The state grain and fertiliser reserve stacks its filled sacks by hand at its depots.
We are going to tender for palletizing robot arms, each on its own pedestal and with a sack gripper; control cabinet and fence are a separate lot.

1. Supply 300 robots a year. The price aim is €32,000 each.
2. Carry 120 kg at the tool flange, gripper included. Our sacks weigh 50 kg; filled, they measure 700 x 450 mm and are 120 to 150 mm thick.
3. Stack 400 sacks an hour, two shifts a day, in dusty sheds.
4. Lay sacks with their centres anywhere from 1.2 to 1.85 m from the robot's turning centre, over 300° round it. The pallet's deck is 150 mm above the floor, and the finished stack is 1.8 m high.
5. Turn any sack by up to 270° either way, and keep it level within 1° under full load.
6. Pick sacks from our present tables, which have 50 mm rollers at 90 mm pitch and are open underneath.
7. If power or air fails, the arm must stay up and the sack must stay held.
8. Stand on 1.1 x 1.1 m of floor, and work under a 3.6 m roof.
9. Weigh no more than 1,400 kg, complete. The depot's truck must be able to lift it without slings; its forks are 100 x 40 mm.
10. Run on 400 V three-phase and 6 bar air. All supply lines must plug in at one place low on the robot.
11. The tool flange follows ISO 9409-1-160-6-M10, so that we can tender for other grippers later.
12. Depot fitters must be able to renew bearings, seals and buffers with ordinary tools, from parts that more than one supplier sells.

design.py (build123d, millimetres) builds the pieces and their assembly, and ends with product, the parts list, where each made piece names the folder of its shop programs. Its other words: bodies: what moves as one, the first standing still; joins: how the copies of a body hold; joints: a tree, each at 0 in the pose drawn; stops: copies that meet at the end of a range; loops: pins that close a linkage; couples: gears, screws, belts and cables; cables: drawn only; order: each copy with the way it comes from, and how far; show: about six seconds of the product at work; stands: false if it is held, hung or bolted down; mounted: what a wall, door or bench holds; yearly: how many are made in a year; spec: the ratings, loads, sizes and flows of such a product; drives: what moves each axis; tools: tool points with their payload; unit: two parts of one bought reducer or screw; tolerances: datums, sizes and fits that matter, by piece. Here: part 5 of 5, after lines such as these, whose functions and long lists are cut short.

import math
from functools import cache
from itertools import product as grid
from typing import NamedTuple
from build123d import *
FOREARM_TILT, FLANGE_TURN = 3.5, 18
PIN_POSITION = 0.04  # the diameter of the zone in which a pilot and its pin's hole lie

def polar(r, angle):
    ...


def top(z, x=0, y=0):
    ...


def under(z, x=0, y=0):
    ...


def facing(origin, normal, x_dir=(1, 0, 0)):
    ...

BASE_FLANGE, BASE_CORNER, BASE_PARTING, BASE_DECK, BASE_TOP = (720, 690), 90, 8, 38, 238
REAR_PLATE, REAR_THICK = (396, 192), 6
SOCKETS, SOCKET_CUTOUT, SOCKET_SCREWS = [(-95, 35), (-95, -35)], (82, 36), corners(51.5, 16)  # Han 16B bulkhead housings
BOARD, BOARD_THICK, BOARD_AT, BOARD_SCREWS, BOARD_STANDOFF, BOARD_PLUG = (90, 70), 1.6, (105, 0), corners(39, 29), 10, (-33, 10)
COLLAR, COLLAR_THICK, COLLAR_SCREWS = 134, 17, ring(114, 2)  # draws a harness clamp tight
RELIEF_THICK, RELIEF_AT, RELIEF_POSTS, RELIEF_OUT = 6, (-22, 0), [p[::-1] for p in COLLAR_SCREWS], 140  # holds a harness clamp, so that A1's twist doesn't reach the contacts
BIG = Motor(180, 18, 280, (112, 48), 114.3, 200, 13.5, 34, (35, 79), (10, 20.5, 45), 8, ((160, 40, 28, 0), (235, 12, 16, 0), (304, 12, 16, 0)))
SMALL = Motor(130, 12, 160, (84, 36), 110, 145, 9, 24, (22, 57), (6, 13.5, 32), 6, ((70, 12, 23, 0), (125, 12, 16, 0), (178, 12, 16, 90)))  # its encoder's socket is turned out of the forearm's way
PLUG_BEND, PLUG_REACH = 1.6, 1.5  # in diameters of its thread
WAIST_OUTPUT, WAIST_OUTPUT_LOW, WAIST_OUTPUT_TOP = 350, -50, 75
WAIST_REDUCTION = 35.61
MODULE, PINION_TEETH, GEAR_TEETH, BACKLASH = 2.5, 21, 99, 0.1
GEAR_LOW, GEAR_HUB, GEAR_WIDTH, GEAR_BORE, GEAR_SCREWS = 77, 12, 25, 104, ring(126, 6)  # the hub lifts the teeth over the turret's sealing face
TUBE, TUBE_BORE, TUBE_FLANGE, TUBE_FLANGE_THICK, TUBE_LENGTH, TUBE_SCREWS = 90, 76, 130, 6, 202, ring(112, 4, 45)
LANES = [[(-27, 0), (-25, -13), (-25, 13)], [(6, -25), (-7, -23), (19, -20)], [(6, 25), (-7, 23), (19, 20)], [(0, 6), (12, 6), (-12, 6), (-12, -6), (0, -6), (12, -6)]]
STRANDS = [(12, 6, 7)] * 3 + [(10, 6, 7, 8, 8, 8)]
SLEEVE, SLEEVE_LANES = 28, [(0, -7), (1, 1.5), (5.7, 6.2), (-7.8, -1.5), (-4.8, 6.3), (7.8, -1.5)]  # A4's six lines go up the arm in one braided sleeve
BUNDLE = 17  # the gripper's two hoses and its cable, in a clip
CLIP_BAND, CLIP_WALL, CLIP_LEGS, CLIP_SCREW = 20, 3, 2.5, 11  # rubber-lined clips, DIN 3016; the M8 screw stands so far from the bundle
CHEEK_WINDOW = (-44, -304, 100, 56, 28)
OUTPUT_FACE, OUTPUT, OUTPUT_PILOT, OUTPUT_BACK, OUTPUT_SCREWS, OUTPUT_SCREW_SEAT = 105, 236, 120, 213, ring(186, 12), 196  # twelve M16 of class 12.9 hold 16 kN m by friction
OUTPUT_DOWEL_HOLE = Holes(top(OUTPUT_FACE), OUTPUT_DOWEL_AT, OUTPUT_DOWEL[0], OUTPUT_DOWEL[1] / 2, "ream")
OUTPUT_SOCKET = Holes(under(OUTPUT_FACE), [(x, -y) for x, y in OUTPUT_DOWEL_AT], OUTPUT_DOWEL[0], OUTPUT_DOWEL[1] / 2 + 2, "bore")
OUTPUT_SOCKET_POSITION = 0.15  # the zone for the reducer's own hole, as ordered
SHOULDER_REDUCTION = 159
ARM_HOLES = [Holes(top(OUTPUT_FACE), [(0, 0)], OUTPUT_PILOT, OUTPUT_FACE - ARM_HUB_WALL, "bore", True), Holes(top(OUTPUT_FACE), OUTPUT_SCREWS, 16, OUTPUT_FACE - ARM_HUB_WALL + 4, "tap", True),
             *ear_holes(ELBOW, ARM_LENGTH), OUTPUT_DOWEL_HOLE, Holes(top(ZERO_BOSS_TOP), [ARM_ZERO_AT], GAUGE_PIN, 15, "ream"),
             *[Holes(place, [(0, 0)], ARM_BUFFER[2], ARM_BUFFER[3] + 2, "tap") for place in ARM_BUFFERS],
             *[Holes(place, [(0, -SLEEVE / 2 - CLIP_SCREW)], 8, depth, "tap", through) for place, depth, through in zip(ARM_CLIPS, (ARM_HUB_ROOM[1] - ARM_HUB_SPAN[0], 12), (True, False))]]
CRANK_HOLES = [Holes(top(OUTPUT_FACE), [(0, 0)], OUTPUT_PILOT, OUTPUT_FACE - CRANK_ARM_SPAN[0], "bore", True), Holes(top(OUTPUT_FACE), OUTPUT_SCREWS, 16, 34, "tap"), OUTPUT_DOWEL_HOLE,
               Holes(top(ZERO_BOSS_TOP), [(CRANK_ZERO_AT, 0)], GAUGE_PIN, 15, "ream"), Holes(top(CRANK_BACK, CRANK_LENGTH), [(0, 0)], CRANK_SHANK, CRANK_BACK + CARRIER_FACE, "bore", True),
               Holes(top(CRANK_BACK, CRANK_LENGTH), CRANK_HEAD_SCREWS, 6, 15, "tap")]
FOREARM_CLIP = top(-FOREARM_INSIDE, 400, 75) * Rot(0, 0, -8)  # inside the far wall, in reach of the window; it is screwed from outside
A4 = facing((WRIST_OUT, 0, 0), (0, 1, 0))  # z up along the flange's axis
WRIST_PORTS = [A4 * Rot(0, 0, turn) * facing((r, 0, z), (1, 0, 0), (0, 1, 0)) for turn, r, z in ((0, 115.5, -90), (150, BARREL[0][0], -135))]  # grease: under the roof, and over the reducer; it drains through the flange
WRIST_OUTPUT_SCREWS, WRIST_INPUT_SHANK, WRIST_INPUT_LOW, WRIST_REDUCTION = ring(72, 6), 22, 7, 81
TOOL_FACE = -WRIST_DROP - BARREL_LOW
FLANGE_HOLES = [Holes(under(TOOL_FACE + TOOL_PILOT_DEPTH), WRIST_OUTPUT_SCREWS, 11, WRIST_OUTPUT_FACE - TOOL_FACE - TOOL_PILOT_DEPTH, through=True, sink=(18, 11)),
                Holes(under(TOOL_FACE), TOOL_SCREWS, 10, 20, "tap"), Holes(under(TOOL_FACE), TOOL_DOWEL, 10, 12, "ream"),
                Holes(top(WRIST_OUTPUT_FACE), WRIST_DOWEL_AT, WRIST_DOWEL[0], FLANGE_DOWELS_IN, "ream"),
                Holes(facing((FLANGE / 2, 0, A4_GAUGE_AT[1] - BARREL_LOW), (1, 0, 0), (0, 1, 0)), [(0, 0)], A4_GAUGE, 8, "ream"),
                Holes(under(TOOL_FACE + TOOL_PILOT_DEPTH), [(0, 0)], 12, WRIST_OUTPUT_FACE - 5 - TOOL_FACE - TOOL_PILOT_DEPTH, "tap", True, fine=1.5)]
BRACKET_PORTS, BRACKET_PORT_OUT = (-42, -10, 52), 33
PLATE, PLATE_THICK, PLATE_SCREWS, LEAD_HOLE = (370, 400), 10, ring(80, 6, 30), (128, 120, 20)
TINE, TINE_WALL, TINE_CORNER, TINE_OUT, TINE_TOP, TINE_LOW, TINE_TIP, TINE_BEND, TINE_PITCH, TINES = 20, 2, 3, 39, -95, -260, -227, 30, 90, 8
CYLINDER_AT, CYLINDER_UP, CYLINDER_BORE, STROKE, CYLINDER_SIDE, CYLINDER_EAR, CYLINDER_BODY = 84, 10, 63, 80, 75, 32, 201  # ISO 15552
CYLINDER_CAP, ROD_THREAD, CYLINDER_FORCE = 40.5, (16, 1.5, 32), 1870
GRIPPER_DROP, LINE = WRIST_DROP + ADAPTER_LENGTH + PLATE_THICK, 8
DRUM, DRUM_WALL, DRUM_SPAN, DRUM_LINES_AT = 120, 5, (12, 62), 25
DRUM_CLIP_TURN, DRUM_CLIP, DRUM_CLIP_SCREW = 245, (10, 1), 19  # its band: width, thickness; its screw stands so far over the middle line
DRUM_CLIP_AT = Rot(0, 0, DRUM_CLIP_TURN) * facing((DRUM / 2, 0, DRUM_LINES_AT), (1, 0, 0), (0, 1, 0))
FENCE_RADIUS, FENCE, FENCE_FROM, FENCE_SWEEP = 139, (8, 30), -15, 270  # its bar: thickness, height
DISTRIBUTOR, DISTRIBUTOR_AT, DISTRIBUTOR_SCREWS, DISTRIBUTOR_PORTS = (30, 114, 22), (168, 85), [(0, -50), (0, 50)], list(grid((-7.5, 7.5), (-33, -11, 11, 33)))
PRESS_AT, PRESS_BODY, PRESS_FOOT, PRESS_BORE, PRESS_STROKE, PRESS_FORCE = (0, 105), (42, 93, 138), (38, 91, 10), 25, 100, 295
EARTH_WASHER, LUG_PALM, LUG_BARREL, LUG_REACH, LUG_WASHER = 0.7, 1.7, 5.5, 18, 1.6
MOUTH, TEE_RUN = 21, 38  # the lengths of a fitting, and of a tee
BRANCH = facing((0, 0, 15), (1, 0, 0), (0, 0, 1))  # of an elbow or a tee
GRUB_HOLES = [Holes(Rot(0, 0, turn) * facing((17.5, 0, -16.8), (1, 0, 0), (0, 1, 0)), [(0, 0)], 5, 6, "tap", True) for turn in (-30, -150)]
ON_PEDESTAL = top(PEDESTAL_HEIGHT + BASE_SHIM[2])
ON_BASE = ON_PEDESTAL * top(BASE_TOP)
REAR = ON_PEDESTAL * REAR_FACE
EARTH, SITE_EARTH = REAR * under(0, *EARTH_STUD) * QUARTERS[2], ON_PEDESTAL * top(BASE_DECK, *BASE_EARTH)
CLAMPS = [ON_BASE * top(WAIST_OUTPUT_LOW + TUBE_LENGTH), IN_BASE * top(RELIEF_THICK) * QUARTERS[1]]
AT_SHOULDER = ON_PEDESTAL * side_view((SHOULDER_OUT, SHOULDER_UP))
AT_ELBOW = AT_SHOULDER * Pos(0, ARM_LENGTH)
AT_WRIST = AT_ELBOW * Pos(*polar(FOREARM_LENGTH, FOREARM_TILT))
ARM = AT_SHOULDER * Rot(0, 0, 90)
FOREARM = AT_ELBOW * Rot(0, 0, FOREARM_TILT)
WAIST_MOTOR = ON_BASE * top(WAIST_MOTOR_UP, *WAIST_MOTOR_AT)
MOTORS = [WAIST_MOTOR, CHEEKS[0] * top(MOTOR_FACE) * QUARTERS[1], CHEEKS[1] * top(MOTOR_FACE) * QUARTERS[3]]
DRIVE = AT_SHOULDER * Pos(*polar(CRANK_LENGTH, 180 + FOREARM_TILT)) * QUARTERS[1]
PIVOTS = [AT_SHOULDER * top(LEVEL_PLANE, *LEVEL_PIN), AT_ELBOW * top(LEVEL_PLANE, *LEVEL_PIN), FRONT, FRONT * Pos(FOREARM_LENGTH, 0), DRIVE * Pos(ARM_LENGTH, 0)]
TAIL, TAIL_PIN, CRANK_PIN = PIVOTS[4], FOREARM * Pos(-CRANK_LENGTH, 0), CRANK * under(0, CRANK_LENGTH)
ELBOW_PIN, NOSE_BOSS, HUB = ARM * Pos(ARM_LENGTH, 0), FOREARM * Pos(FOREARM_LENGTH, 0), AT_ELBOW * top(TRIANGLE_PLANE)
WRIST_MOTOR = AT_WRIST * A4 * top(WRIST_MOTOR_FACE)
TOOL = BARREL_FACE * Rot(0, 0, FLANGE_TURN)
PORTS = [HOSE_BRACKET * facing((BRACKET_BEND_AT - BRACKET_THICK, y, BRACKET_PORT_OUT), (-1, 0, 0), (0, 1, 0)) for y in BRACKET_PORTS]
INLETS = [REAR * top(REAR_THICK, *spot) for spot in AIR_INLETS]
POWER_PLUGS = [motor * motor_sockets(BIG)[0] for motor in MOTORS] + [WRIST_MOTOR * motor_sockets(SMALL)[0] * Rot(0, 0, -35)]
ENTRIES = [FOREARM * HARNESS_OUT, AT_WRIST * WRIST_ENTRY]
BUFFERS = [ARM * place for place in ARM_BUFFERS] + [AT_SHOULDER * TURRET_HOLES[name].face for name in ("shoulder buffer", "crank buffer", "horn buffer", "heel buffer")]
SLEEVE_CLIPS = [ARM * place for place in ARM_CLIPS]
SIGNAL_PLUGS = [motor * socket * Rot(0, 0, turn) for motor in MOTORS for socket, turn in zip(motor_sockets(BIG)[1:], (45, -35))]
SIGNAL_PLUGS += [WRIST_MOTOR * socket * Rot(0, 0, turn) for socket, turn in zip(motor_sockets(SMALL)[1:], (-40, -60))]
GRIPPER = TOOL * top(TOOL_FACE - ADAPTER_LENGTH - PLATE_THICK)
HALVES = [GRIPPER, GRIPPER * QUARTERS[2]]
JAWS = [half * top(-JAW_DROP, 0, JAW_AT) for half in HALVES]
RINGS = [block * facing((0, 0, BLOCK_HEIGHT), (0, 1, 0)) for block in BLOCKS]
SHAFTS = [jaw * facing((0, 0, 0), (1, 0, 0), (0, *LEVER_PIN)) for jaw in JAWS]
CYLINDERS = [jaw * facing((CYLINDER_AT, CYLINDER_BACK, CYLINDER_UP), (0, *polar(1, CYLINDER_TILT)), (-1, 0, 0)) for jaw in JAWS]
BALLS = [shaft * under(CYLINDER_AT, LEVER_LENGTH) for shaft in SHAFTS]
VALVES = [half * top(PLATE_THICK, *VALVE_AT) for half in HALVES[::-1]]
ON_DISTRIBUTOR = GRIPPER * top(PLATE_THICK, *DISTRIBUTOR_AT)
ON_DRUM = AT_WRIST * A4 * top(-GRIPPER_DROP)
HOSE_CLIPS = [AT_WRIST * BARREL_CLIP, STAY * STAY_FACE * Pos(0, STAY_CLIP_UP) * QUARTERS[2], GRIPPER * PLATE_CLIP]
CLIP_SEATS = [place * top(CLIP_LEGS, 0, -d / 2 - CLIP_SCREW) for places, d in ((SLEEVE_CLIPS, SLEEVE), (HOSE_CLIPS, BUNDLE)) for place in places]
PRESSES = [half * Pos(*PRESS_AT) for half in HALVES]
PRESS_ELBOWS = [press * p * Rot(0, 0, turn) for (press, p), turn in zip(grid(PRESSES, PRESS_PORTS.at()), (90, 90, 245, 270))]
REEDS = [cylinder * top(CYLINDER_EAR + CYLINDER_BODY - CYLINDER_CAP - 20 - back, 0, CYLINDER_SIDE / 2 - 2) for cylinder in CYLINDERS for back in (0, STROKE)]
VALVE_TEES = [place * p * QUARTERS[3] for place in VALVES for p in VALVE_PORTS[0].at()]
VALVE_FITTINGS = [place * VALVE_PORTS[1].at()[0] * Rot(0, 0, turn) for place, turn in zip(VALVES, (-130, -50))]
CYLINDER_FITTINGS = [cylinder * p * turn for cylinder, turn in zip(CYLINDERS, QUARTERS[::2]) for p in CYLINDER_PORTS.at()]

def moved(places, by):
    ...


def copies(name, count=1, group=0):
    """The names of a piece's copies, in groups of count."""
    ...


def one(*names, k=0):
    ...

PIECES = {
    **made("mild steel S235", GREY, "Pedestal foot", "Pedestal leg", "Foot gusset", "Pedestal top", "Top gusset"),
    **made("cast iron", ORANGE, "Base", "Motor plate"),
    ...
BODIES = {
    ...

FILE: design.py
    "gripper": [*one("Tool flange", "Wrist reducer output", "Flange dowel", "Gripper adapter", "Gripper plate", "Plate dowel", "Plate diamond pin", "Wrist dowel", "Distributor", "Flange O-ring", "Hose fence"), "Grease plug-7", "Hose clip-3", "Clip screw-5",
                *[c for name, count in {"Flange screw": 6, "Adapter screw": 6, "Plate screw": 6, "Beam": 2, "Slot nut": 14, "Beam screw": 6, "Bearing pad": 4, "Pillow block": 4, "Block washer": 8, "Block screw": 8,
                                        "Cylinder clevis": 2, "Clevis screw": 4, "Clevis bolt": 2, "Clevis nut": 2, "Valve": 2, "Valve screw": 4, "Valve tee": 4, "Plate washer": 6,
                                        "Press body": 2, "Press elbow": 4, "Press screw": 8, "Distributor screw": 2, "Valve fitting": 2, "Silencer": 4, "Fence screw": 5}.items() for c in copies(name, count)]],
    "press": ["Press plate-1", *copies("Press rod", 2), *copies("Press plate screw", 8)],
    **{f"jaw {k + 1}": [*one("Jaw shaft", "Jaw key", "Jaw lever", "Lever set screw", "Rod end ball", "Ball washer", "Ball screw", k=k), *copies("Tine", TINES, k), *copies("Tine plug", TINES, k),
                        *copies("Rail screw", 4, k), *copies("Grub screw", 4, k), *[c for name in ("Pillow block ring", "Swing arm", "Locking bush", "Tine rail") for c in copies(name, 2, k)]] for k in range(2)},
    **{f"cylinder {k + 1}": [*one("Cylinder body", k=k), *copies("Reed switch", 2, k), *copies("Cylinder fitting", 2, k)] for k in range(2)},
    **{f"rod {k + 1}": one("Cylinder rod", "Jam nut", "Rod end", k=k) for k in range(2)}}

# All screws but the earth screws go in with threadlocker. The shoulder reducers' output screws and the taper plugs get thread sealant, and the outputs' faces a liquid gasket.
# The taper bearings' outer rings go in with retaining compound, and the bearing covers on a bead of sealant.
JOINS = [
    *[[f"Pedestal leg-{k + 1}", other, "weld"] for k in range(4) for other in (f"Pedestal foot-{k + 1}", "Pedestal top-1", *copies("Foot gusset", 4, k), *copies("Top gusset", 2, k))],  # MIG fillets
    *[[gusset_copy, f"Pedestal foot-{k + 1}", "weld"] for k in range(4) for gusset_copy in copies("Foot gusset", 4, k)],
    *[[gusset_copy, "Pedestal top-1", "weld"] for gusset_copy in copies("Top gusset", 8)],
    *[[*one("Pocket tube", "Pocket plate", k=k), "weld"] for k in range(2)],
    *[[tine, rail, "weld"] for k in range(2) for tine, rail in grid(copies("Tine", TINES, k), copies("Tine rail", 2, k))], ["Hose drum-1", "Drum stay-1", "weld"],  # TIG
    *[[pin, "Pedestal top-1", "press"] for pin in one("Base dowel", "Diamond pin")], *[[pin, "Tool flange-1", "press"] for pin in one("Flange dowel", "Wrist dowel")],
    *[[pin, "Gripper adapter-1", "press"] for pin in one("Plate dowel", "Plate diamond pin")], ["Output dowel-1", "Lower arm-1", "press"], ["Output dowel-2", "Crank-1", "press"],
    ["Crank pin-1", "Crank-1", "press"], ["Crank seal-1", "Drive link-1", "press"], ["Pinion bearing inner-1", "Waist pinion-1", "press"],
    *[[*one("Harness clamp", "Clamp collar", k=k), "press"] for k in range(2)], ["Waist seal-1", "Pinion gland-1", "press"], ["Wrist motor seal-1", "Wrist housing-1", "press"],
    *[[*one("Shoulder seal", "Motor plate", k=k), "press"] for k in range(2)], *[[*one("Elbow seal", "Elbow gland", k=k), "press"] for k in range(3)], *[[*one("Wrist seal", "Wrist gland", k=k), "press"] for k in range(2)],
    *[[seal, eye, "press"] for seal, eye in zip(copies("Link seal", 6), one("Turret", "Triangle", "Front link", "Front link", "Drive link", "Link gland"))],
    *[[*one("Tine plug", "Tine", k=k), "press"] for k in range(2 * TINES)],
    *[[f"Locking bush-{k + 1}", other, "press"] for k in range(4) for other in (f"Jaw shaft-{k // 2 + 1}", f"Swing arm-{k + 1}")]]  # they slip on, and their own screws then clamp them


def point(place, *local):
    return [round(v, 3) for v in (place * Pos(*local)).position]


def way_of(place, *local):
    return [round(v, 6) for v in (place * Pos(*(local or (0, 0, 1)))).position - place.position]


def hinge(name, on, moves, place, axis=None, **more):
    return {"name": name, "type": "hinge", "on": on, "moves": moves, "at": point(place, 0, 0, 0), "axis": axis or way_of(place), **more}


ABOVE, BELOW, NEAR, FAR, AHEAD, BEHIND = [0, 0, 1], [0, 0, -1], [0, -1, 0], [0, 1, 0], [1, 0, 0], [-1, 0, 0]
JOINTS = [
    hinge("A1", "base", "turret", ON_BASE, range=[-165, 165]),
    # A2 and A3 reach their ends only together: the controller keeps the angle between lower arm and forearm within 25 to 155 degrees
    hinge("A2", "turret", "lower arm", AT_SHOULDER, FAR, range=[-40, 85], after={"A3": 25}),
    hinge("A3", "turret", "crank", AT_SHOULDER, FAR, range=[FOREARM_TILT - 20, FOREARM_TILT + 120], after={"A2": 50}),
    hinge("elbow", "lower arm", "forearm", AT_ELBOW, FAR), hinge("crank pin", "crank", "drive link", DRIVE, FAR),
    hinge("levelling pin", "turret", "levelling link", PIVOTS[0], FAR), hinge("triangle hub", "lower arm", "triangle", HUB, FAR),
    hinge("front pin", "triangle", "front link", PIVOTS[2], FAR), hinge("wrist pivot", "forearm", "wrist", AT_WRIST, FAR),
    hinge("A4", "wrist", "gripper", TOOL, range=[-300 - FLANGE_TURN, 300 - FLANGE_TURN]),
    hinge("centre gear", "turret", "centre gear", ON_BASE * top(GEAR_LOW)), hinge("A1 motor", "turret", "A1 rotor", WAIST_MOTOR),
    hinge("A2 motor", "turret", "A2 rotor", MOTORS[1], FAR), hinge("A3 motor", "turret", "A3 rotor", MOTORS[2], FAR), hinge("A4 motor", "wrist", "A4 rotor", WRIST_MOTOR),
    {"name": "press", "type": "slide", "on": "gripper", "moves": "press", "at": point(PRESSES[0], 0, 0, -PRESS_BODY[2]), "axis": BELOW, "range": [0, PRESS_STROKE]},
    *[joint for k in range(2) for joint in (
        hinge(f"jaw {k + 1}", "gripper", f"jaw {k + 1}", SHAFTS[k]), hinge(f"cylinder eye {k + 1}", "gripper", f"cylinder {k + 1}", CYLINDERS[k], way_of(SHAFTS[k])),
        {"name": f"stroke {k + 1}", "type": "slide", "on": f"cylinder {k + 1}", "moves": f"rod {k + 1}", "at": point(CYLINDERS[k], 0, 0, CYLINDER_EAR + CYLINDER_BODY), "axis": way_of(CYLINDERS[k]), "range": [-STROKE, 0]})]]


def put(names, way=None, travel=60):
    return {"put": names, **({"from": way, "travel": travel} if way else {})}


def group(name, steps, way, travel):
    """Built aside, then brought in."""
    return [{"group": name, "steps": steps}, put([f"@{name}"], way, travel)]


def opposite(way):
    return [-v for v in way]


def bearing(name, k):
    return one(f"{name} bearing cup", f"{name} bearing cone", k=k)


def eye_steps(k):
    steps = [put(one("Link seal", k=k), FAR, 20), put(bearing("Link", 2 * k + 1), NEAR, 70), put(one("Link spacer", k=k), NEAR, 50), put(bearing("Link", 2 * k), NEAR, 50)]
    if k == 4:
        return steps + group("tail gland", [put(["Link gland-1"]), put(["Link seal-6"], FAR, 30)], NEAR, 30) + [put(copies("Link cap screw", 4, k), NEAR, 25)]
    return steps + [put(one("Link pin", k=k), FAR, 70), put(one("Shim", k=k), NEAR, 25), put(one("End washer", k=2 * k), NEAR, 25), put(one("End screw", k=2 * k), NEAR, 40), put(one("Link cap", k=k), NEAR, 30), put(copies("Link cap screw", 4, k), NEAR, 25)]


def pin_steps(*pivots):
    return [put([f"End washer-{2 * k + 2}" for k in pivots], FAR, 30), put([f"End screw-{2 * k + 2}" for k in pivots], FAR, 40)]


def boss_steps(name, k, way):
    return [put(bearing(name, k), way, 50), *group(f"{name} gland {k + 1}", [put(one(f"{name} gland", k=k)), put(one(f"{name} seal", k=k), way, 20)], way, 30), put(copies(f"{name} gland screw", 4, k), way, 30)]


def motor_steps(name, k, gear, gear_screw, way, screws, plugs):
    unit = one(f"{name} stator", f"{name} rotor", f"{name} brake", f"{name} encoder", k=k)
    sealing_ring, power_plug = (copies("Sealing ring", 3) + ["Wrist sealing ring-1"])[plugs], (copies("Power plug", 3) + ["Wrist power plug-1"])[plugs]
    return [*group(f"{name} {k + 1}", [put(unit), put([gear], opposite(way), 90), put([sealing_ring], opposite(way), 60), put([gear_screw], opposite(way), 120)], way, 200), put(screws, way, 300),
            put([power_plug], way_of(POWER_PLUGS[plugs]), 20), *[put([plug], way_of(place), 20) for plug, place in zip(copies("Signal plug", 2, plugs), SIGNAL_PLUGS[2 * plugs:])]]


def clip_steps(clip, k):
    return [put([clip], way_of(CLIP_SEATS[k]), 30), put(one("Clip screw", k=k), way_of(CLIP_SEATS[k]), 30)]


def entry_steps(k):
    return [put(one("Harness gland", k=k), way_of(ENTRIES[k]), 30), put(copies("Harness gland screw", 2, k), way_of(ENTRIES[k]), 30)]


def shoulder_steps(k, way):
    return [put(one("Shoulder reducer case", "Shoulder reducer output", k=k), way, 150), put(copies("Shoulder output screw", len(OUTPUT_SCREWS), k), way, 170), put(one("Shoulder O-ring", k=k), way, 20),
            *group(f"motor plate {k + 1}", [put(one("Motor plate", k=k)), put(one("Shoulder seal", k=k), way, 30)], way, 40), put(copies("Shoulder case screw", 16, k), way, 100),
            put(copies("Grease plug", 2, k + 1), way, 20)]


def jaw_steps(k):
    along, out = way_of(JAWS[k], 1, 0, 0), way_of(JAWS[k], 0, 1, 0)
    blocks = [one("Pillow block", "Pillow block ring", k=2 * k + end) for end in range(2)]
    return [put(one("Bearing pad", k=2 * k) + one("Bearing pad", k=2 * k + 1), BELOW, 30),
            *group(f"jaw shaft {k + 1}", [put(one("Jaw shaft", k=k)), put(one("Jaw key", k=k), way_of(SHAFTS[k], 1, 0, 0), 20), put(one("Jaw lever", k=k), along, 130), put(one("Lever set screw", k=k), way_of(SHAFTS[k], -1, 0, 0), 20),
                                          put(blocks[0], along, 80), put(blocks[1], opposite(along), 80),
                                          *[put([grub], way_of(place * holes.face), 60) for grub, (place, holes) in zip(copies("Grub screw", 4, k), grid(RINGS[2 * k:2 * k + 2], GRUB_HOLES))]], BELOW, 120),
            put(copies("Block washer", 4, k), BELOW, 70), put(copies("Block screw", 4, k), BELOW, 90),
            *[put(one(name, k=2 * k + end), way, 40) for end, way in enumerate((along, opposite(along))) for name in ("Swing arm", "Locking bush")],
            *group(f"comb {k + 1}", [put(copies("Tine rail", 2, k)), put(copies("Tine", TINES, k), opposite(out), 40), put(copies("Tine plug", TINES, k), opposite(out), 20)], out, 320), put(copies("Rail screw", 4, k), out, 40)]


def cylinder_steps(k):
    along, forward = way_of(JAWS[k], 1, 0, 0), way_of(CYLINDERS[k])
    return [put(one("Cylinder clevis", k=k), BELOW, 100), put(copies("Clevis screw", 2, k), ABOVE, 30),
            *group(f"cylinder {k + 1}", [put(one("Cylinder body", "Cylinder rod", k=k) + copies("Reed switch", 2, k)), put(one("Jam nut", k=k), forward, 40), put(one("Rod end", "Rod end ball", k=k), forward, 40),
                                         put(copies("Cylinder fitting", 2, k)[:2 - k], way_of(CYLINDERS[k], 1, 0, 0), 20)], BELOW, 120),
            put(one("Clevis bolt", k=k), opposite(along), 95), put(one("Clevis nut", k=k), along, 20),
            *group(f"press {k + 1}", [put(one("Press body", "Press rod", k=k)), put(copies("Press elbow", 2, k), way_of(HALVES[k], 1, 0, 0), 20)], BELOW, 160), put(copies("Press screw", 4, k), ABOVE, 30)]


def lever_steps(k):
    return [put(one("Ball washer", k=k), ABOVE, 40), put(one("Ball screw", k=k), way_of(JAWS[k], -1, 0, 0), 50),
            *group(f"valve {k + 1}", [put(one("Valve", k=k)), put(copies("Valve tee", 2, k), way_of(VALVES[k], 0, -1, 0), 20),
                                      put(copies("Silencer", 2, k), way_of(VALVES[k], 0, 1, 0), 20), put(one("Valve fitting", k=k), way_of(VALVES[k], 0, 1, 0), 30)], ABOVE, 30),
            put(copies("Valve screw", 2, k), ABOVE, 40)]


ORDER = [
    put(copies("Pedestal foot", 4)), put(copies("Pedestal leg", 4), ABOVE, 30), put(copies("Foot gusset", 16), ABOVE, 830), put(copies("Top gusset", 8), ABOVE, 180), put(["Pedestal top-1"], ABOVE, 30),
    put(one("Base dowel", "Diamond pin"), ABOVE, 40), put(copies("Base shim", 8), ABOVE, 20), put(["Base-1"], ABOVE, 60), put(copies("Base washer", 8), ABOVE, 220), put(copies("Base screw", 8), ABOVE, 270),
    put(one("Waist reducer case", "Waist reducer output", "Waist reducer input"), ABOVE, 80), put(copies("Waist case screw", 16), ABOVE, 120),
    put(["Centre gear-1"], ABOVE, 30), put(copies("Gear screw", 6), ABOVE, 50), put(["Waist O-ring-1"], ABOVE, 60),
    *group("turret", [put(["Turret-1"]), put(["Stop pin-1"], BELOW, 80), put(["Stop pin screw-1"], AHEAD, 35), put(["Shoulder buffer-1"], way_of(BUFFERS[3]), 30),
                      *[put(one("Crank buffer", k=k), way_of(place), 30) for k, place in enumerate(BUFFERS[4:])]], ABOVE, 60),
    put(copies("Waist output screw", 9), BELOW, 400), put(["Grease plug-2"], BELOW, 250),
    *group("cable tube", [put(["Cable tube-1"]), put(["Tube O-ring-2"], ABOVE, 200), put(["Tube O-ring-1"], ABOVE, 30)], BELOW, 420), put(copies("Tube screw", 4), BELOW, 250), put(["Harness clamp-1"], ABOVE, 30),
    {"put": ["Clamp collar-1"], "path": [[0, 0, 20], [-140, 40, 20]]}, put(copies("Collar screw", 2), ABOVE, 45), put(["Grease plug-1"], ABOVE, 30), put(["Vent plug-1"], BEHIND, 20), *eye_steps(0),
    *group("lower arm", [put(["Lower arm-1"]), put(["Arm buffer-3"], way_of(BUFFERS[2]), 30), put(["Output dowel-1"], NEAR, 30),
                         *[step for k in range(2) for step in (*clip_steps(f"Sleeve clip-{k + 1}", k), put(one("Arm buffer", k=k), way_of(BUFFERS[k]), 30))]], ABOVE, 450), *shoulder_steps(0, NEAR),
    *group("crank", [put(["Crank-1"]), put(["Output dowel-2"], FAR, 30), put(["Crank pin-1"], FAR, 130), put(copies("Crank pin screw", 4), FAR, 30)], BEHIND, 420), *shoulder_steps(1, FAR),
    {"group": "drive link", "steps": [put(["Drive link-1"]), put(["Crank seal-1"], FAR, 20), put(bearing("Crank", 1), NEAR, 70), put(["Crank spacer-1"], NEAR, 50), put(bearing("Crank", 0), NEAR, 50), *eye_steps(4)]},
    {"put": ["@drive link"], "path": [[0, -65, 0], [-250, -65, 0]]}, put(["Shim-6"], NEAR, 25), put(["Crank washer-1"], NEAR, 25), put(["End screw-10"], NEAR, 40), put(["Crank cap-1"], NEAR, 30), put(copies("Link cap screw", 4, 5), NEAR, 25),
    {"group": "pinion", "steps": [put(["Waist pinion-1"]), put(one("Pinion bearing inner", "Pinion bearing outer"), BELOW, 80), put(["Pinion circlip-1"], BELOW, 60),
                                  *group("pinion gland", [put(["Pinion gland-1"]), put(["Waist seal-1"], ABOVE, 30), put(["Gland O-ring-1"], ABOVE, 30)], ABOVE, 40)]},
    *motor_steps("Motor", 0, "@pinion", "Pinion screw-1", ABOVE, copies("Motor screw", 4), 0),
    *[step for k, way in enumerate((NEAR, FAR)) for step in motor_steps("Motor", k + 1, f"Shoulder reducer input-{k + 1}", f"Shoulder input screw-{k + 1}", way, copies("Motor screw", 4, k + 1), k + 1)],
    *group("forearm", [put(["Forearm-1"]), put(["Elbow spacer-1"], NEAR, 130), put(["Wrist spacer-1"], NEAR, 110), *[step for name in ("Elbow", "Wrist") for k, way in enumerate((NEAR, FAR)) for step in boss_steps(name, k, way)],
                       put(["Mastering block-1"], NEAR, 20), put(copies("Mastering screw", 2), NEAR, 40), *entry_steps(0),
                       {"put": ["Forearm clip-1"], "path": [way_of(FOREARM, *move) for move in ((0, 0, 30), (106, -20, 30), (106, -20, 150))]}, put(["Forearm clip screw-1"], FAR, 30)], ABOVE, 250),
    put(["Elbow shaft-1"], NEAR, 400), put(copies("Elbow shaft screw", 6), NEAR, 30), put(["Elbow cap-1"], NEAR, 30), put(copies("Elbow cap screw", 6), NEAR, 40), put(["Elbow sleeve-1"], FAR, 190),
    put(["Tail pin-1"], NEAR, 150), put(copies("Tail pin screw", 6), NEAR, 30), put(["Tail sleeve-1"], FAR, 70), put(["Shim-5"], FAR, 30), put(["End washer-9"], FAR, 30), put(["End screw-9"], FAR, 40),
    *group("triangle", [put(["Triangle-1"]), put(["Triangle spacer-1"], NEAR, 50), *boss_steps("Elbow", 2, NEAR), put(bearing("Elbow", 3), FAR, 50), *eye_steps(1)], FAR, 100),
    put(["Elbow tab washer-1"], FAR, 30), put(["Elbow nut-1"], FAR, 30), put(["Triangle cap-1"], FAR, 30), put(copies("Elbow gland screw", 4, 3), FAR, 30), put(["Levelling link-1"], FAR, 60), *pin_steps(0, 1),
    *group("wrist", [put(["Wrist housing-1"]), *group("wrist reducer", [put(one("Wrist reducer case", "Wrist reducer output")), put(["Wrist O-ring-1"], ABOVE, 30)], BELOW, 50), put(copies("Wrist case screw", 16), BELOW, 50),
                     *group("flange", [put(["Tool flange-1"]), put(["Wrist dowel-1"], ABOVE, 30), put(["Flange dowel-1"], BELOW, 30), put(["Flange O-ring-1"], ABOVE, 20), put(["Grease plug-7"], BELOW, 30)], BELOW, 30), put(copies("Flange screw", 6), BELOW, 60),
                     *entry_steps(1), *clip_steps("Hose clip-1", 2), put(["Wrist motor seal-1"], ABOVE, 40),
                     *motor_steps("Wrist motor", 0, "Wrist reducer input-1", "Wrist input screw-1", ABOVE, copies("Wrist motor screw", 4), 3),
                     *[put([plug], way_of(AT_WRIST * port), 25) for plug, port in zip(copies("Wrist grease plug", 2), WRIST_PORTS)],
                     put(["Hose bracket-1"], NEAR, 30), put(copies("Bracket screw", 2), NEAR, 70), put(copies("Air bulkhead", 2, 1) + ["Gripper socket-1"], BEHIND, 30), put(copies("Bulkhead nut", 5)[2:], AHEAD, 30)], AHEAD, 200),
    put(["Wrist shaft-1"], NEAR, 250), put(copies("Wrist shaft screw", 6), NEAR, 30), put(["Wrist sleeve-1"], FAR, 90), put(["Wrist tab washer-1"], FAR, 30), put(["Wrist nut-1"], FAR, 30),
    *[step for k, way in enumerate((NEAR, FAR)) for step in (put(one("Wrist cap", k=k), way, 30), put(copies("Wrist cap screw", 6, k), way, 30))],
    {"group": "front link", "steps": [put(["Front link-1"]), *eye_steps(2), *eye_steps(3)]}, {"put": ["@front link"], "path": [[0, -40, 0], [0, -40, 200]]}, *pin_steps(2, 3),
    *[step for k, way in enumerate((NEAR, FAR)) for step in (*group(f"fork pocket {k + 1}", [put(one("Pocket plate", k=k)), put(one("Pocket tube", k=k), way, 30)], way, 60), put(copies("Pocket screw", 3, k), way, 150),
                                                             put(one("Hatch cover", k=k), way, 30), put(copies("Hatch screw", 4, k), way, 30))],
    *group("connector plate", [put(["Connector plate-1"]), put(copies("Harness socket", 2), BEHIND, 30), put(copies("Socket screw", 8), BEHIND, 40), put(copies("Air bulkhead", 2), BEHIND, 30), put(copies("Bulkhead nut", 2), AHEAD, 30),
                               *[put([name], AHEAD, 20) for name in one("Earth lock washer", "Earth lug", "Earth washer", "Earth screw")], put(copies("Board standoff", 4), AHEAD, 20), put(["Battery board-1"], AHEAD, 20), put(copies("Board screw", 4), AHEAD, 20),
                               put(copies("Relief post", 2), AHEAD, 30), put(copies("Relief screw", 2), BEHIND, 30), put(["Relief plate-1"], AHEAD, 30), put(["Harness clamp-2"], AHEAD, 30),
                               put(["Clamp collar-2"], AHEAD, 30), put(copies("Collar screw", 2, 1), AHEAD, 45)], BEHIND, 180),
    put(copies("Connector plate screw", 6), BEHIND, 30), *[put([name], ABOVE, 20) for name in one("Earth lock washer", "Earth washer", "Earth screw", k=1)],
    put(["Gripper adapter-1"], BELOW, 30), put(copies("Adapter screw", 6), BELOW, 100), put(one("Plate dowel", "Plate diamond pin"), BELOW, 30),
    *group("drum", [put(["Hose drum-1"]), put(["Drum stay-1"], FAR, 30), *[put([name], way_of(ON_DRUM * DRUM_CLIP_AT), 20) for name in one("Drum clip", "Drum clip screw")]], BELOW, 100),
    put(copies("Stay screw", 2), FAR, 30), *clip_steps("Hose clip-2", 3),
    *group("gripper", [put(["Gripper plate-1"]), put(["Hose fence-1"], ABOVE, 30), put(copies("Fence screw", 5), BELOW, 30),
                       *group("beams", [put(copies("Beam", 2)), *[put([f"Slot nut-{k}"], way_of(GRIPPER, 0, 1, 0), 720) for k in (1, 2, 3, 4, 5, 6, 12, 11, 10, 9, 13, 14, 7, 8)]], BELOW, 40),
                       put(copies("Beam screw", 6), ABOVE, 30), put(["Distributor-1"], ABOVE, 30), put(copies("Distributor screw", 2), ABOVE, 40),
                       *clip_steps("Hose clip-3", 4), *cylinder_steps(0), *cylinder_steps(1), *jaw_steps(0), *jaw_steps(1), *lever_steps(0), *lever_steps(1)], BELOW, 60),
    put(copies("Plate washer", 6), BELOW, 150), put(copies("Plate screw", 6), BELOW, 150), put(["Cylinder fitting-4"], way_of(CYLINDERS[1], 1, 0, 0), 20),  # it lies under one of those screws
    {"put": ["Press plate-1"], "path": [[0, 0, -40], [*way_of(GRIPPER, 560, 0, 0)[:2], -40]]}, put(copies("Press plate screw", 8), BELOW, 30)]

# ---------------------------------------------------------------- cables; a station is (body, point, heading or None)
def stations(body, place, *points):
    return [(body, (place * Pos(*p[:3])).position, Vector(way_of(place, *p[3])).normalized() if len(p) > 3 else None) for p in points]


def leaves(body, place):
    return stations(body, place, (0, 0, 0, ABOVE))


def enters(body, place):
    return stations(body, place, (0, 0, 0, BELOW))


def headed(route):
    return [(body, p, way or ((p - route[k - 1][1]).normalized() + (route[k + 1][1] - p).normalized()).normalized()) for k, (body, p, way) in enumerate(route)]


def beside(route, flat, u, v):
    """One strand of a bundle: v along flat."""
    across = [Vector(flat).cross(way).normalized() for _, _, way in headed(route)]
    return [(body, p + a * u + way.cross(a) * v, way) for (body, p, way), a in zip(headed(route), across)]


def cable(d, finish, route):
    return {"d": d, "finish": finish, "through": [[body, [round(v, 2) for v in p], [round(v, 4) for v in way]] for body, p, way in headed(route)]}


def outlet(plug, d):
    return plug * facing((PLUG_REACH * d, 0, PLUG_BEND * d), (1, 0, 0), (0, 1, 0))


def pins(socket, x, y):
    """A group of contacts on the inner face of a harness socket."""
    return REAR * under(REAR_THICK - 18, SOCKETS[socket][0] + x, SOCKETS[socket][1] + y)


def up_the_waist(start, x, y):
    """From the connector plate to its clamp, on through the base, where it twists freely, and up its lane of the cable tube."""
    return [*leaves("base", start), *stations("base", CLAMPS[1], (x, y, -RELIEF_THICK, ABOVE), (x, y, COLLAR_THICK, ABOVE)), *stations("base", ON_PEDESTAL, (-150, y - 10, 62 - x)),
            *stations("turret", ON_PEDESTAL, (x, y, BASE_TOP + WAIST_OUTPUT_LOW - 20, ABOVE), (x, y, BASE_TOP + WAIST_OUTPUT_LOW + TUBE_LENGTH + COLLAR_THICK, ABOVE))]


def through(body, place, length, way=ABOVE):
    """Straight through a gland, or a clip."""
    return stations(body, place, *[(*(s * length / 2 * v for v in way), way) for s in (-1, 1)])


WAIST_TRUNK = stations("turret", ON_PEDESTAL, (-90, -8, 466, (-1, -0.35, -0.1)), (-146, -46, 434), (-205, -98, 410), (-252, -128, 470, (-0.1, -0.05, 1)))
CHEEK_TRUNKS = [stations("turret", AT_SHOULDER, *[(x, y, way * z, (dx, dy, way * dz)) for x, y, z, (dx, dy, dz) in (
    (-198, -276, 26, (1, 0.05, 0.1)), (-100, -302, 50, (1, -0.1, 0.7)), (*CHEEK_WINDOW[:2], 160, (0.1, 0, 1)), (*CHEEK_WINDOW[:2], 225, (0, 0.1, 1)), (-22, -240, 300, (0.25, 1, 0.8)))]) for way in (1, -1)]
CLIP_MIDDLE = top(SLEEVE / 2 + CLIP_WALL)
# A4's six lines are held on both sides of each joint; the bow under the hub, the long bow through the fork and the loop beside the nose are the slack.
# Under the hub they lie loose, and bend to 45 mm at the least. Their sleeve begins at the hub's clip; its 1280 mm from the arm's clip to the forearm's keep to 104 mm or more, folded or stretched.
HUB_BOW = stations("turret", AT_SHOULDER, (-222, -256, -8, (1, 0.5, -0.1)), (-148, -262, -16, (1, -0.65, -0.05)), (-78, -298, -21, (1, -0.1, 0)), (-14, -262, -21, (0.45, 1, 0)), (-16, -188, -21, (-0.3, 1, 0)))
ARM_TRUNK = [*through("lower arm", SLEEVE_CLIPS[0] * CLIP_MIDDLE, CLIP_BAND, BEHIND), *stations("lower arm", ARM, (2, 2, -5), (109, -12, 41)),
             *through("lower arm", SLEEVE_CLIPS[1] * CLIP_MIDDLE, CLIP_BAND, AHEAD), *stations("lower arm", ARM, (470, -25, 51), (600, -23, 25), (740, 18, 4)),
             *stations("forearm", FOREARM, (-127, -10, 0), (-96, 110, 0), (-6, 163, 0), (171, 144, -9), (284, 103, -24)),
             *through("forearm", FOREARM * FOREARM_CLIP * CLIP_MIDDLE, CLIP_BAND, AHEAD), *stations("forearm", FOREARM, (602, 60, -2), (767, 26, 34), (826, 16, 2)),
             *through("forearm", ENTRIES[0] * top(8), 16), *stations("wrist", AT_WRIST, (-28, -20, -250, (1, -0.15, 0))), *through("wrist", ENTRIES[1] * top(6), 20, BELOW)]
PLUGS = [[outlet(place, m.sockets[n][2]) for n, place in enumerate((POWER_PLUGS[k], *SIGNAL_PLUGS[2 * k:2 * k + 2]))] for k, m in enumerate((BIG, BIG, BIG, SMALL))]
WRIST_TAILS = [[], [(140, -8, -52)], [(142, -38, 20), (172, 30, 60), (196, 84, 97)], [(118, -10, 15), (122, 36, 85), (140, 50, 128)], [(110, -10, 25), (104, 38, 85), (130, 16, 132)], [(100, -14, 20), (88, 40, 85), (120, 0, 132)]]
LOOP_RADII, LOOP_BEND_AT, LOOP_RAMP = ((DRUM + LINE) / 2, FENCE_RADIUS - (FENCE[0] + LINE) / 2), 112, (155, 52)


def round_the_drum(body, r, z, way, *angles):
    return stations(body, ON_DRUM, *[(*polar(r, angle), z, (*polar(way, angle + 90), 0)) for angle in angles])


HOSE_MIDDLE, LOOP_BEND = top(BUNDLE / 2 + CLIP_WALL), (LOOP_RADII[1] - LOOP_RADII[0]) / 2

TO_THE_DRUM = [*stations("wrist", AT_WRIST * A4, (132, -40, -112, (0, 1, -0.3))), *through("wrist", HOSE_CLIPS[0] * HOSE_MIDDLE, CLIP_BAND, AHEAD), *stations("wrist", ON_DRUM, (72, 102, 132, (-0.25, 0.17, -1))),
               *through("wrist", HOSE_CLIPS[1] * HOSE_MIDDLE, CLIP_BAND, BEHIND)]
HOSE_LOOP = [*round_the_drum("wrist", LOOP_RADII[0], LOOP_RAMP[1], 1, LOOP_RAMP[0]), *stations("wrist", ON_DRUM, (*polar(LOOP_RADII[0], 195), 38, (*polar(1, 285), -0.5))),
             *round_the_drum("wrist", LOOP_RADII[0], DRUM_LINES_AT, 1, *range(DRUM_CLIP_TURN - 5, 360 + LOOP_BEND_AT - 20, 45), LOOP_BEND_AT),
             *stations("gripper", ON_DRUM * Rot(0, 0, LOOP_BEND_AT) * Pos(LOOP_RADII[0] + LOOP_BEND, 0), *[(*polar(LOOP_BEND, turn), DRUM_LINES_AT - 1.5, (*polar(1, turn - 90), 0)) for turn in (135, 90, 45)]),
             *round_the_drum("gripper", LOOP_RADII[1], PLATE_THICK + 1.5 * LINE, -1, LOOP_BEND_AT, 75, 40, FENCE_FROM + FLANGE_TURN)]


def carried(route, across, u, v):
    """One strand in a sleeve; across is its first direction at the start, and is carried along without twist."""
    across, strand = Vector(across), []
    for body, p, way in headed(route):
        across = (across - way * across.dot(way)).normalized()
        strand.append((body, p + across * u + way.cross(across) * v, way))
    return strand


def up_the_arm(start, n, end):
    return up_the_waist(start, *LANES[3][n]) + carried(HUB_BOW + ARM_TRUNK, (*polar(1, 35), 0), *SLEEVE_LANES[n]) + stations("wrist", AT_WRIST, *WRIST_TAILS[n]) + enters("wrist", end)


def motor_cable(k, n):
    """Power, brake or encoder cable n of motor k."""
    start = pins((0, 0, 1)[n], 18 * k - 27, (7, -9, 8)[n])
    if k == 3:
        return cable(STRANDS[k][n], "black rubber", up_the_arm(start, n, PLUGS[k][n]))
    aside = (0, -13, 13)[n]
    trunk = beside(CHEEK_TRUNKS[k - 1], ABOVE, aside * (3 - 2 * k), 0) if k else beside(WAIST_TRUNK, FAR, 0, aside)
    return cable(STRANDS[k][n], "black rubber", up_the_waist(start, *LANES[k][n]) + trunk + stations("turret", MOTORS[k], *[[], [(-150, -44, 150)], [(-145, 52, 190)]][n]) + enters("turret", PLUGS[k][n]))


def round_the_wrist(port):
    """From the bracket by two clips to the drum, and through the loop to the clip on the gripper's plate."""
    lane = polar(4.7, (180, 60, -60)[port])
    return (leaves("wrist", PORTS[port] * under(-20)) + stations("wrist", AT_WRIST * A4, (92 + 12 * port, -120, (BRACKET_PORTS[port] - 75) / 2)) + beside(TO_THE_DRUM, ABOVE, *lane[::-1])
            + beside(HOSE_LOOP, ABOVE, 0, LINE * (-1, 1, 0)[port]) + beside(through("gripper", HOSE_CLIPS[2] * HOSE_MIDDLE, CLIP_BAND, AHEAD), ABOVE, *lane[::-1]))


def elbow_mouths(elbows):
    return moved(elbows, BRANCH * top(MOUTH + 3))


def hose(start, body, end, *points):
    return cable(8, "blue plastic", start + stations("gripper", GRIPPER, *points) + enters(body, end))


def valve_hoses(k):
    """Valve 1 works both jaws and valve 2 both presses; the run of each tee goes to the first cylinder, its branch to the second."""
    runs, branches = ([leaves("gripper", tee * mouth) for tee in VALVE_TEES[2 * k:2 * k + 2]] for mouth in (top(TEE_RUN), BRANCH * top(MOUTH + 3)))
    bodies, ends = [["cylinder 1"] * 2 + ["cylinder 2"] * 2, ["gripper"] * 4][k], elbow_mouths((CYLINDER_FITTINGS, PRESS_ELBOWS)[k])
    return [hose(start, body, end, *way) for start, body, end, way in zip(runs + branches, bodies, ends, HOSE_WAYS[k])]


def gripper_leads(k):
    """The leads of a valve's coils, and of a cylinder's switches; these go down through the plate."""
    ports = [ON_DISTRIBUTOR * top(DISTRIBUTOR[2] + 12, x, y) for x, y in ((7.5, (33, -33)[k]), (-7.5, (33, -33)[k]), (7.5, (-11, 11)[k]), (-7.5, (-11, 11)[k]))]
    coils = [VALVES[k] * top(22, x) for x in ((66, -66), (-66, 66))[k]]
    lanes = [through("gripper", GRIPPER * top(PLATE_THICK / 2, LEAD_HOLE[0] + x, LEAD_HOLE[1] + (-3, 3)[k]), PLATE_THICK, BELOW) for x in (-3, 3)]
    return [*[cable(4, "black rubber", leaves("gripper", port) + stations("gripper", GRIPPER, *points) + enters("gripper", coil)) for port, coil, points in zip(ports, coils, COIL_WAYS[k])],
            *[cable(3, "black rubber", leaves("gripper", port) + stations("gripper", GRIPPER, over) + lane + stations("gripper", GRIPPER, *points) + enters(f"cylinder {k + 1}", reed * under(-14, 0, 2)))
              for port, lane, reed, (over, *points) in zip(ports[2:], lanes, REEDS[2 * k:], REED_WAYS[k])]]


HOSE_WAYS = [[[(15, 281, -17), (23, 229, -70), (32, 100, -82), (32, -18, -72)], [(-4, 280, -14), (12, 240, -58), (26, 147, -49)], [(-5, 204, -48), (-23, 173, -69)], [(-17, 193, -42), (-31, 118, -51), (-30, 41, -56)]],
             [[(-6, -282, -17), (7, -239, -62), (26, -146, -42), (34, 0, -22)], [(13, -282, -19), (22, -227, -71), (32, -119, -112)], [(-21, -196, -36)], [(0, -205, -54), (-18, -175, -92)]]]
SUPPLY_WAYS = [[(138, -129, 16), (186, -107, 21), (155, -8, 16), (139, 52, 20), (107, 107, 43), (56, 144, 60)], [(100, -118, 33), (65, -144, 51)], [(101, -140, 25), (149, -152, 33), (170, -34, 28)]]
COIL_WAYS = [[[(119, 159, 63), (7, 186, 53)], [(104, 159, 63)]], [[(145, -50, 62), (75, -143, 63), (11, -180, 62)], [(143, -47, 59), (124, -88, 53)]]]
REED_WAYS = [[[(142, 102, 54), (129, 71, -25), (131, -1, -23), (107, -30, -19)], [(146, 100, 59), (133, 72, -27), (133, -72, -26), (105, -111, -27)]],
             [[(148, 111, 58), (83, 146, -21), (-19, 154, -8), (-53, 109, -9), (-79, 42, -18)], [(154, 136, 56), (94, 155, -18), (0, 164, -14), (-64, 134, -19)]]]


# The cabinet is not drawn; its two harness cables plug into the sockets on the base. The robot works in a fenced cell.
# 400 V 3~, fused at 25 A: four servo drives in the cabinet. A1, A2, A3 take 14 A (32 A peak) by 4G2.5 cables, A4 takes 4 A (10 A peak) by a 4G1.5 cable; upper socket, 40 A contacts.
# 24 V DC, fused at 5 A: each drive's brake output lifts its motor's spring brake (1.2 A, A4 0.6 A) by a 2 x 0.75 cable; upper socket.
# 5 V, 0.2 A each: the drives' encoder inputs, by shielded 3 x 2 x 0.25 cables; lower socket. The battery board's 3.6 V joins their third pair at that socket.
# 24 V DC, fused at 2 A: four outputs to the valves' coils (0.13 A each) and four inputs from the reed switches (jaws shut, jaws open), by a 12 x 0.25 cable, the wrist's socket and the distributor.
# Air, 6 bar: two 8 mm hoses, one to the jaws' valve and one to the press's; the valves vent through throttled silencers and stay as they are without current.
# Without air the cylinders' end locks keep the jaws shut; a pressure switch in the cell's service unit then stops the robot.
# The stop buttons on cabinet and pendant and the cell's gate open the drives' contactor and drop the brakes.
# Earth: each motor by its cable's fourth core, the connector plate by a lead to its own screw, the base by the site's bonding lead.
CABLES = [
    *[motor_cable(k, n) for k in range(4) for n in range(3)],
    cable(STRANDS[3][3], "black rubber", up_the_arm(pins(1, -9, -8), 3, PORTS[2] * top(52))),
    *[cable(STRANDS[3][4 + k], "yellow plastic", up_the_arm(INLETS[k] * under(-20), 4 + k, PORTS[1 - k] * top(16))) for k in range(2)],
    cable(SLEEVE, "black rubber", ARM_TRUNK),
    *[hose(round_the_wrist(k), "gripper", end, *SUPPLY_WAYS[k]) for k, end in enumerate(elbow_mouths(VALVE_FITTINGS))],
    cable(7, "black rubber", round_the_wrist(2) + stations("gripper", GRIPPER, *SUPPLY_WAYS[2]) + enters("gripper", ON_DISTRIBUTOR * facing((0, -DISTRIBUTOR[1] / 2, 14), (0, -1, 0)))),
    *valve_hoses(0), *valve_hoses(1), *gripper_leads(0), *gripper_leads(1),
    cable(4, "black rubber", leaves("base", REAR * under(-BOARD_STANDOFF - BOARD_THICK, BOARD_AT[0] + BOARD_PLUG[0], BOARD_AT[1] - BOARD_PLUG[1])) + stations("base", REAR, (0, -28, -75)) + enters("base", pins(1, 27, -8))),
    cable(4, "green plastic", leaves("base", pins(0, 36, 0)) + stations("base", REAR, (-58, 5, -45), (-45, -40, -20)) + enters("base", EARTH * facing((LUG_REACH, 0, EARTH_WASHER + LUG_BARREL / 2), (1, 0, 0), (0, 1, 0))))]


def close_positions(*patterns, zone=PIN_POSITION):
    return {"features": [{"at": point(place, 0, 0, 0), "d": holes.d, "size": "H7", "position": zone} for holes in patterns for place in holes.at(-holes.depth / 2)]}


# The pilot and the pin's hole for a shoulder reducer are finished in one set-up; the flange's hole is reamed in a jig.
TOLERANCES = {"Lower arm": close_positions(ARM_HOLES[0], OUTPUT_DOWEL_HOLE), "Crank": close_positions(CRANK_HOLES[0], OUTPUT_DOWEL_HOLE), "Tool flange": close_positions(FLANGE_HOLES[3]),
              "Shoulder reducer output": close_positions(OUTPUT_SOCKET, zone=OUTPUT_SOCKET_POSITION)}

product = {
    "name": "Four-axis palletizing robot, 120 kg, with pedestal and bag gripper",
    "yearly": 300,
    "pieces": PIECES,
    "bodies": BODIES,
    "joins": JOINS,
    "tolerances": TOLERANCES,
    "joints": JOINTS,
    "stops": [{"joint": f"stroke {k + 1}", "at": end, "between": one("Cylinder rod", "Cylinder body", k=k)} for k in range(2) for end in (-STROKE, 0)]
             + [{"joint": "press", "at": end, "between": one("Press rod", "Press body")} for end in (0, PRESS_STROKE)],
    "loops": [{"between": ["drive link", "forearm"], "at": point(TAIL, 0, 0, 0), "axis": FAR}, {"between": ["levelling link", "triangle"], "at": point(PIVOTS[1], 0, 0, 0), "axis": FAR},
              {"between": ["front link", "wrist"], "at": point(PIVOTS[3], 0, 0, 0), "axis": FAR},
              *[{"between": [f"rod {k + 1}", f"jaw {k + 1}"], "at": point(BALLS[k], 0, 0, 0), "axis": way_of(SHAFTS[k])} for k in range(2)]],
    "couples": [{"follows": "centre gear", "drive": "A1", "ratio": WAIST_REDUCTION, "between": ["Waist reducer input-1", "Waist reducer output-1"], "unit": True},
                {"follows": "A1 motor", "drive": "centre gear", "ratio": -GEAR_TEETH / PINION_TEETH, "between": ["Waist pinion-1", "Centre gear-1"]},
                *[{"follows": f"A{k + 2} motor", "drive": f"A{k + 2}", "ratio": SHOULDER_REDUCTION, "between": one("Shoulder reducer input", "Shoulder reducer output", k=k), "unit": True} for k in range(2)],
                {"follows": "A4 motor", "drive": "A4", "ratio": WRIST_REDUCTION, "between": one("Wrist reducer input", "Wrist reducer output"), "unit": True}],
    "drives": [{"joint": "A1", "by": one("Motor stator", "Motor rotor"), "rated": 3100, "peak": 7800, "speed": 105, "brake": True},  # what the reducer bears
               *[{"joint": f"A{k + 1}", "by": one("Motor stator", "Motor rotor", k=k), "rated": 4700, "peak": 10800, "speed": 110, "brake": True} for k in (1, 2)],  # 35 and 80 N m through a reducer that passes 85 per cent
               {"joint": "A4", "by": one("Wrist motor stator", "Wrist motor rotor"), "rated": 400, "peak": 1000, "speed": 220, "brake": True},
               *[{"joint": f"stroke {k + 1}", "by": one("Cylinder body", "Cylinder rod", k=k), "rated": round(0.7 * CYLINDER_FORCE), "peak": CYLINDER_FORCE, "speed": 200} for k in range(2)],
               {"joint": "press", "by": one("Press body", "Press rod"), "rated": round(0.7 * 2 * PRESS_FORCE), "peak": 2 * PRESS_FORCE, "speed": 300}],  # both cylinders
    "tools": [{"on": "Tool flange-1", "at": point(TOOL, 0, 0, TOOL_FACE), "payload_kg": 120}],
    "cables": CABLES,
    "order": ORDER,
    "show": [{"move": {"A2": 25, "A3": 55, "A4": -FLANGE_TURN, "stroke 1": -STROKE, "stroke 2": -STROKE}, "seconds": 1.5},
             {"move": {"stroke 1": 0, "stroke 2": 0}, "seconds": 0.5}, {"move": {"press": 60}, "seconds": 0.3}, {"move": {"A2": -5, "A3": 15}, "seconds": 1},
             {"move": {"A1": -100, "A4": 72, "A2": 35, "A3": 10}, "seconds": 1.4}, {"move": {"A2": 68, "A3": 42}, "seconds": 0.9},
             {"move": {"stroke 1": -STROKE, "stroke 2": -STROKE, "press": PRESS_STROKE}, "seconds": 0.5}, {"move": {"A2": 35, "A3": 10, "press": 0}, "seconds": 0.8},
             {"move": {"A1": 0, "A2": 0, "A3": 0, "A4": 0, "stroke 1": 0, "stroke 2": 0}, "seconds": 1.4}],
    "stands": False,
    "mounted": copies("Pedestal foot", 4),
    "spec": {"grams": 1200000,
             "mates": [["Tool flange-1", "PCD 160"]]}}
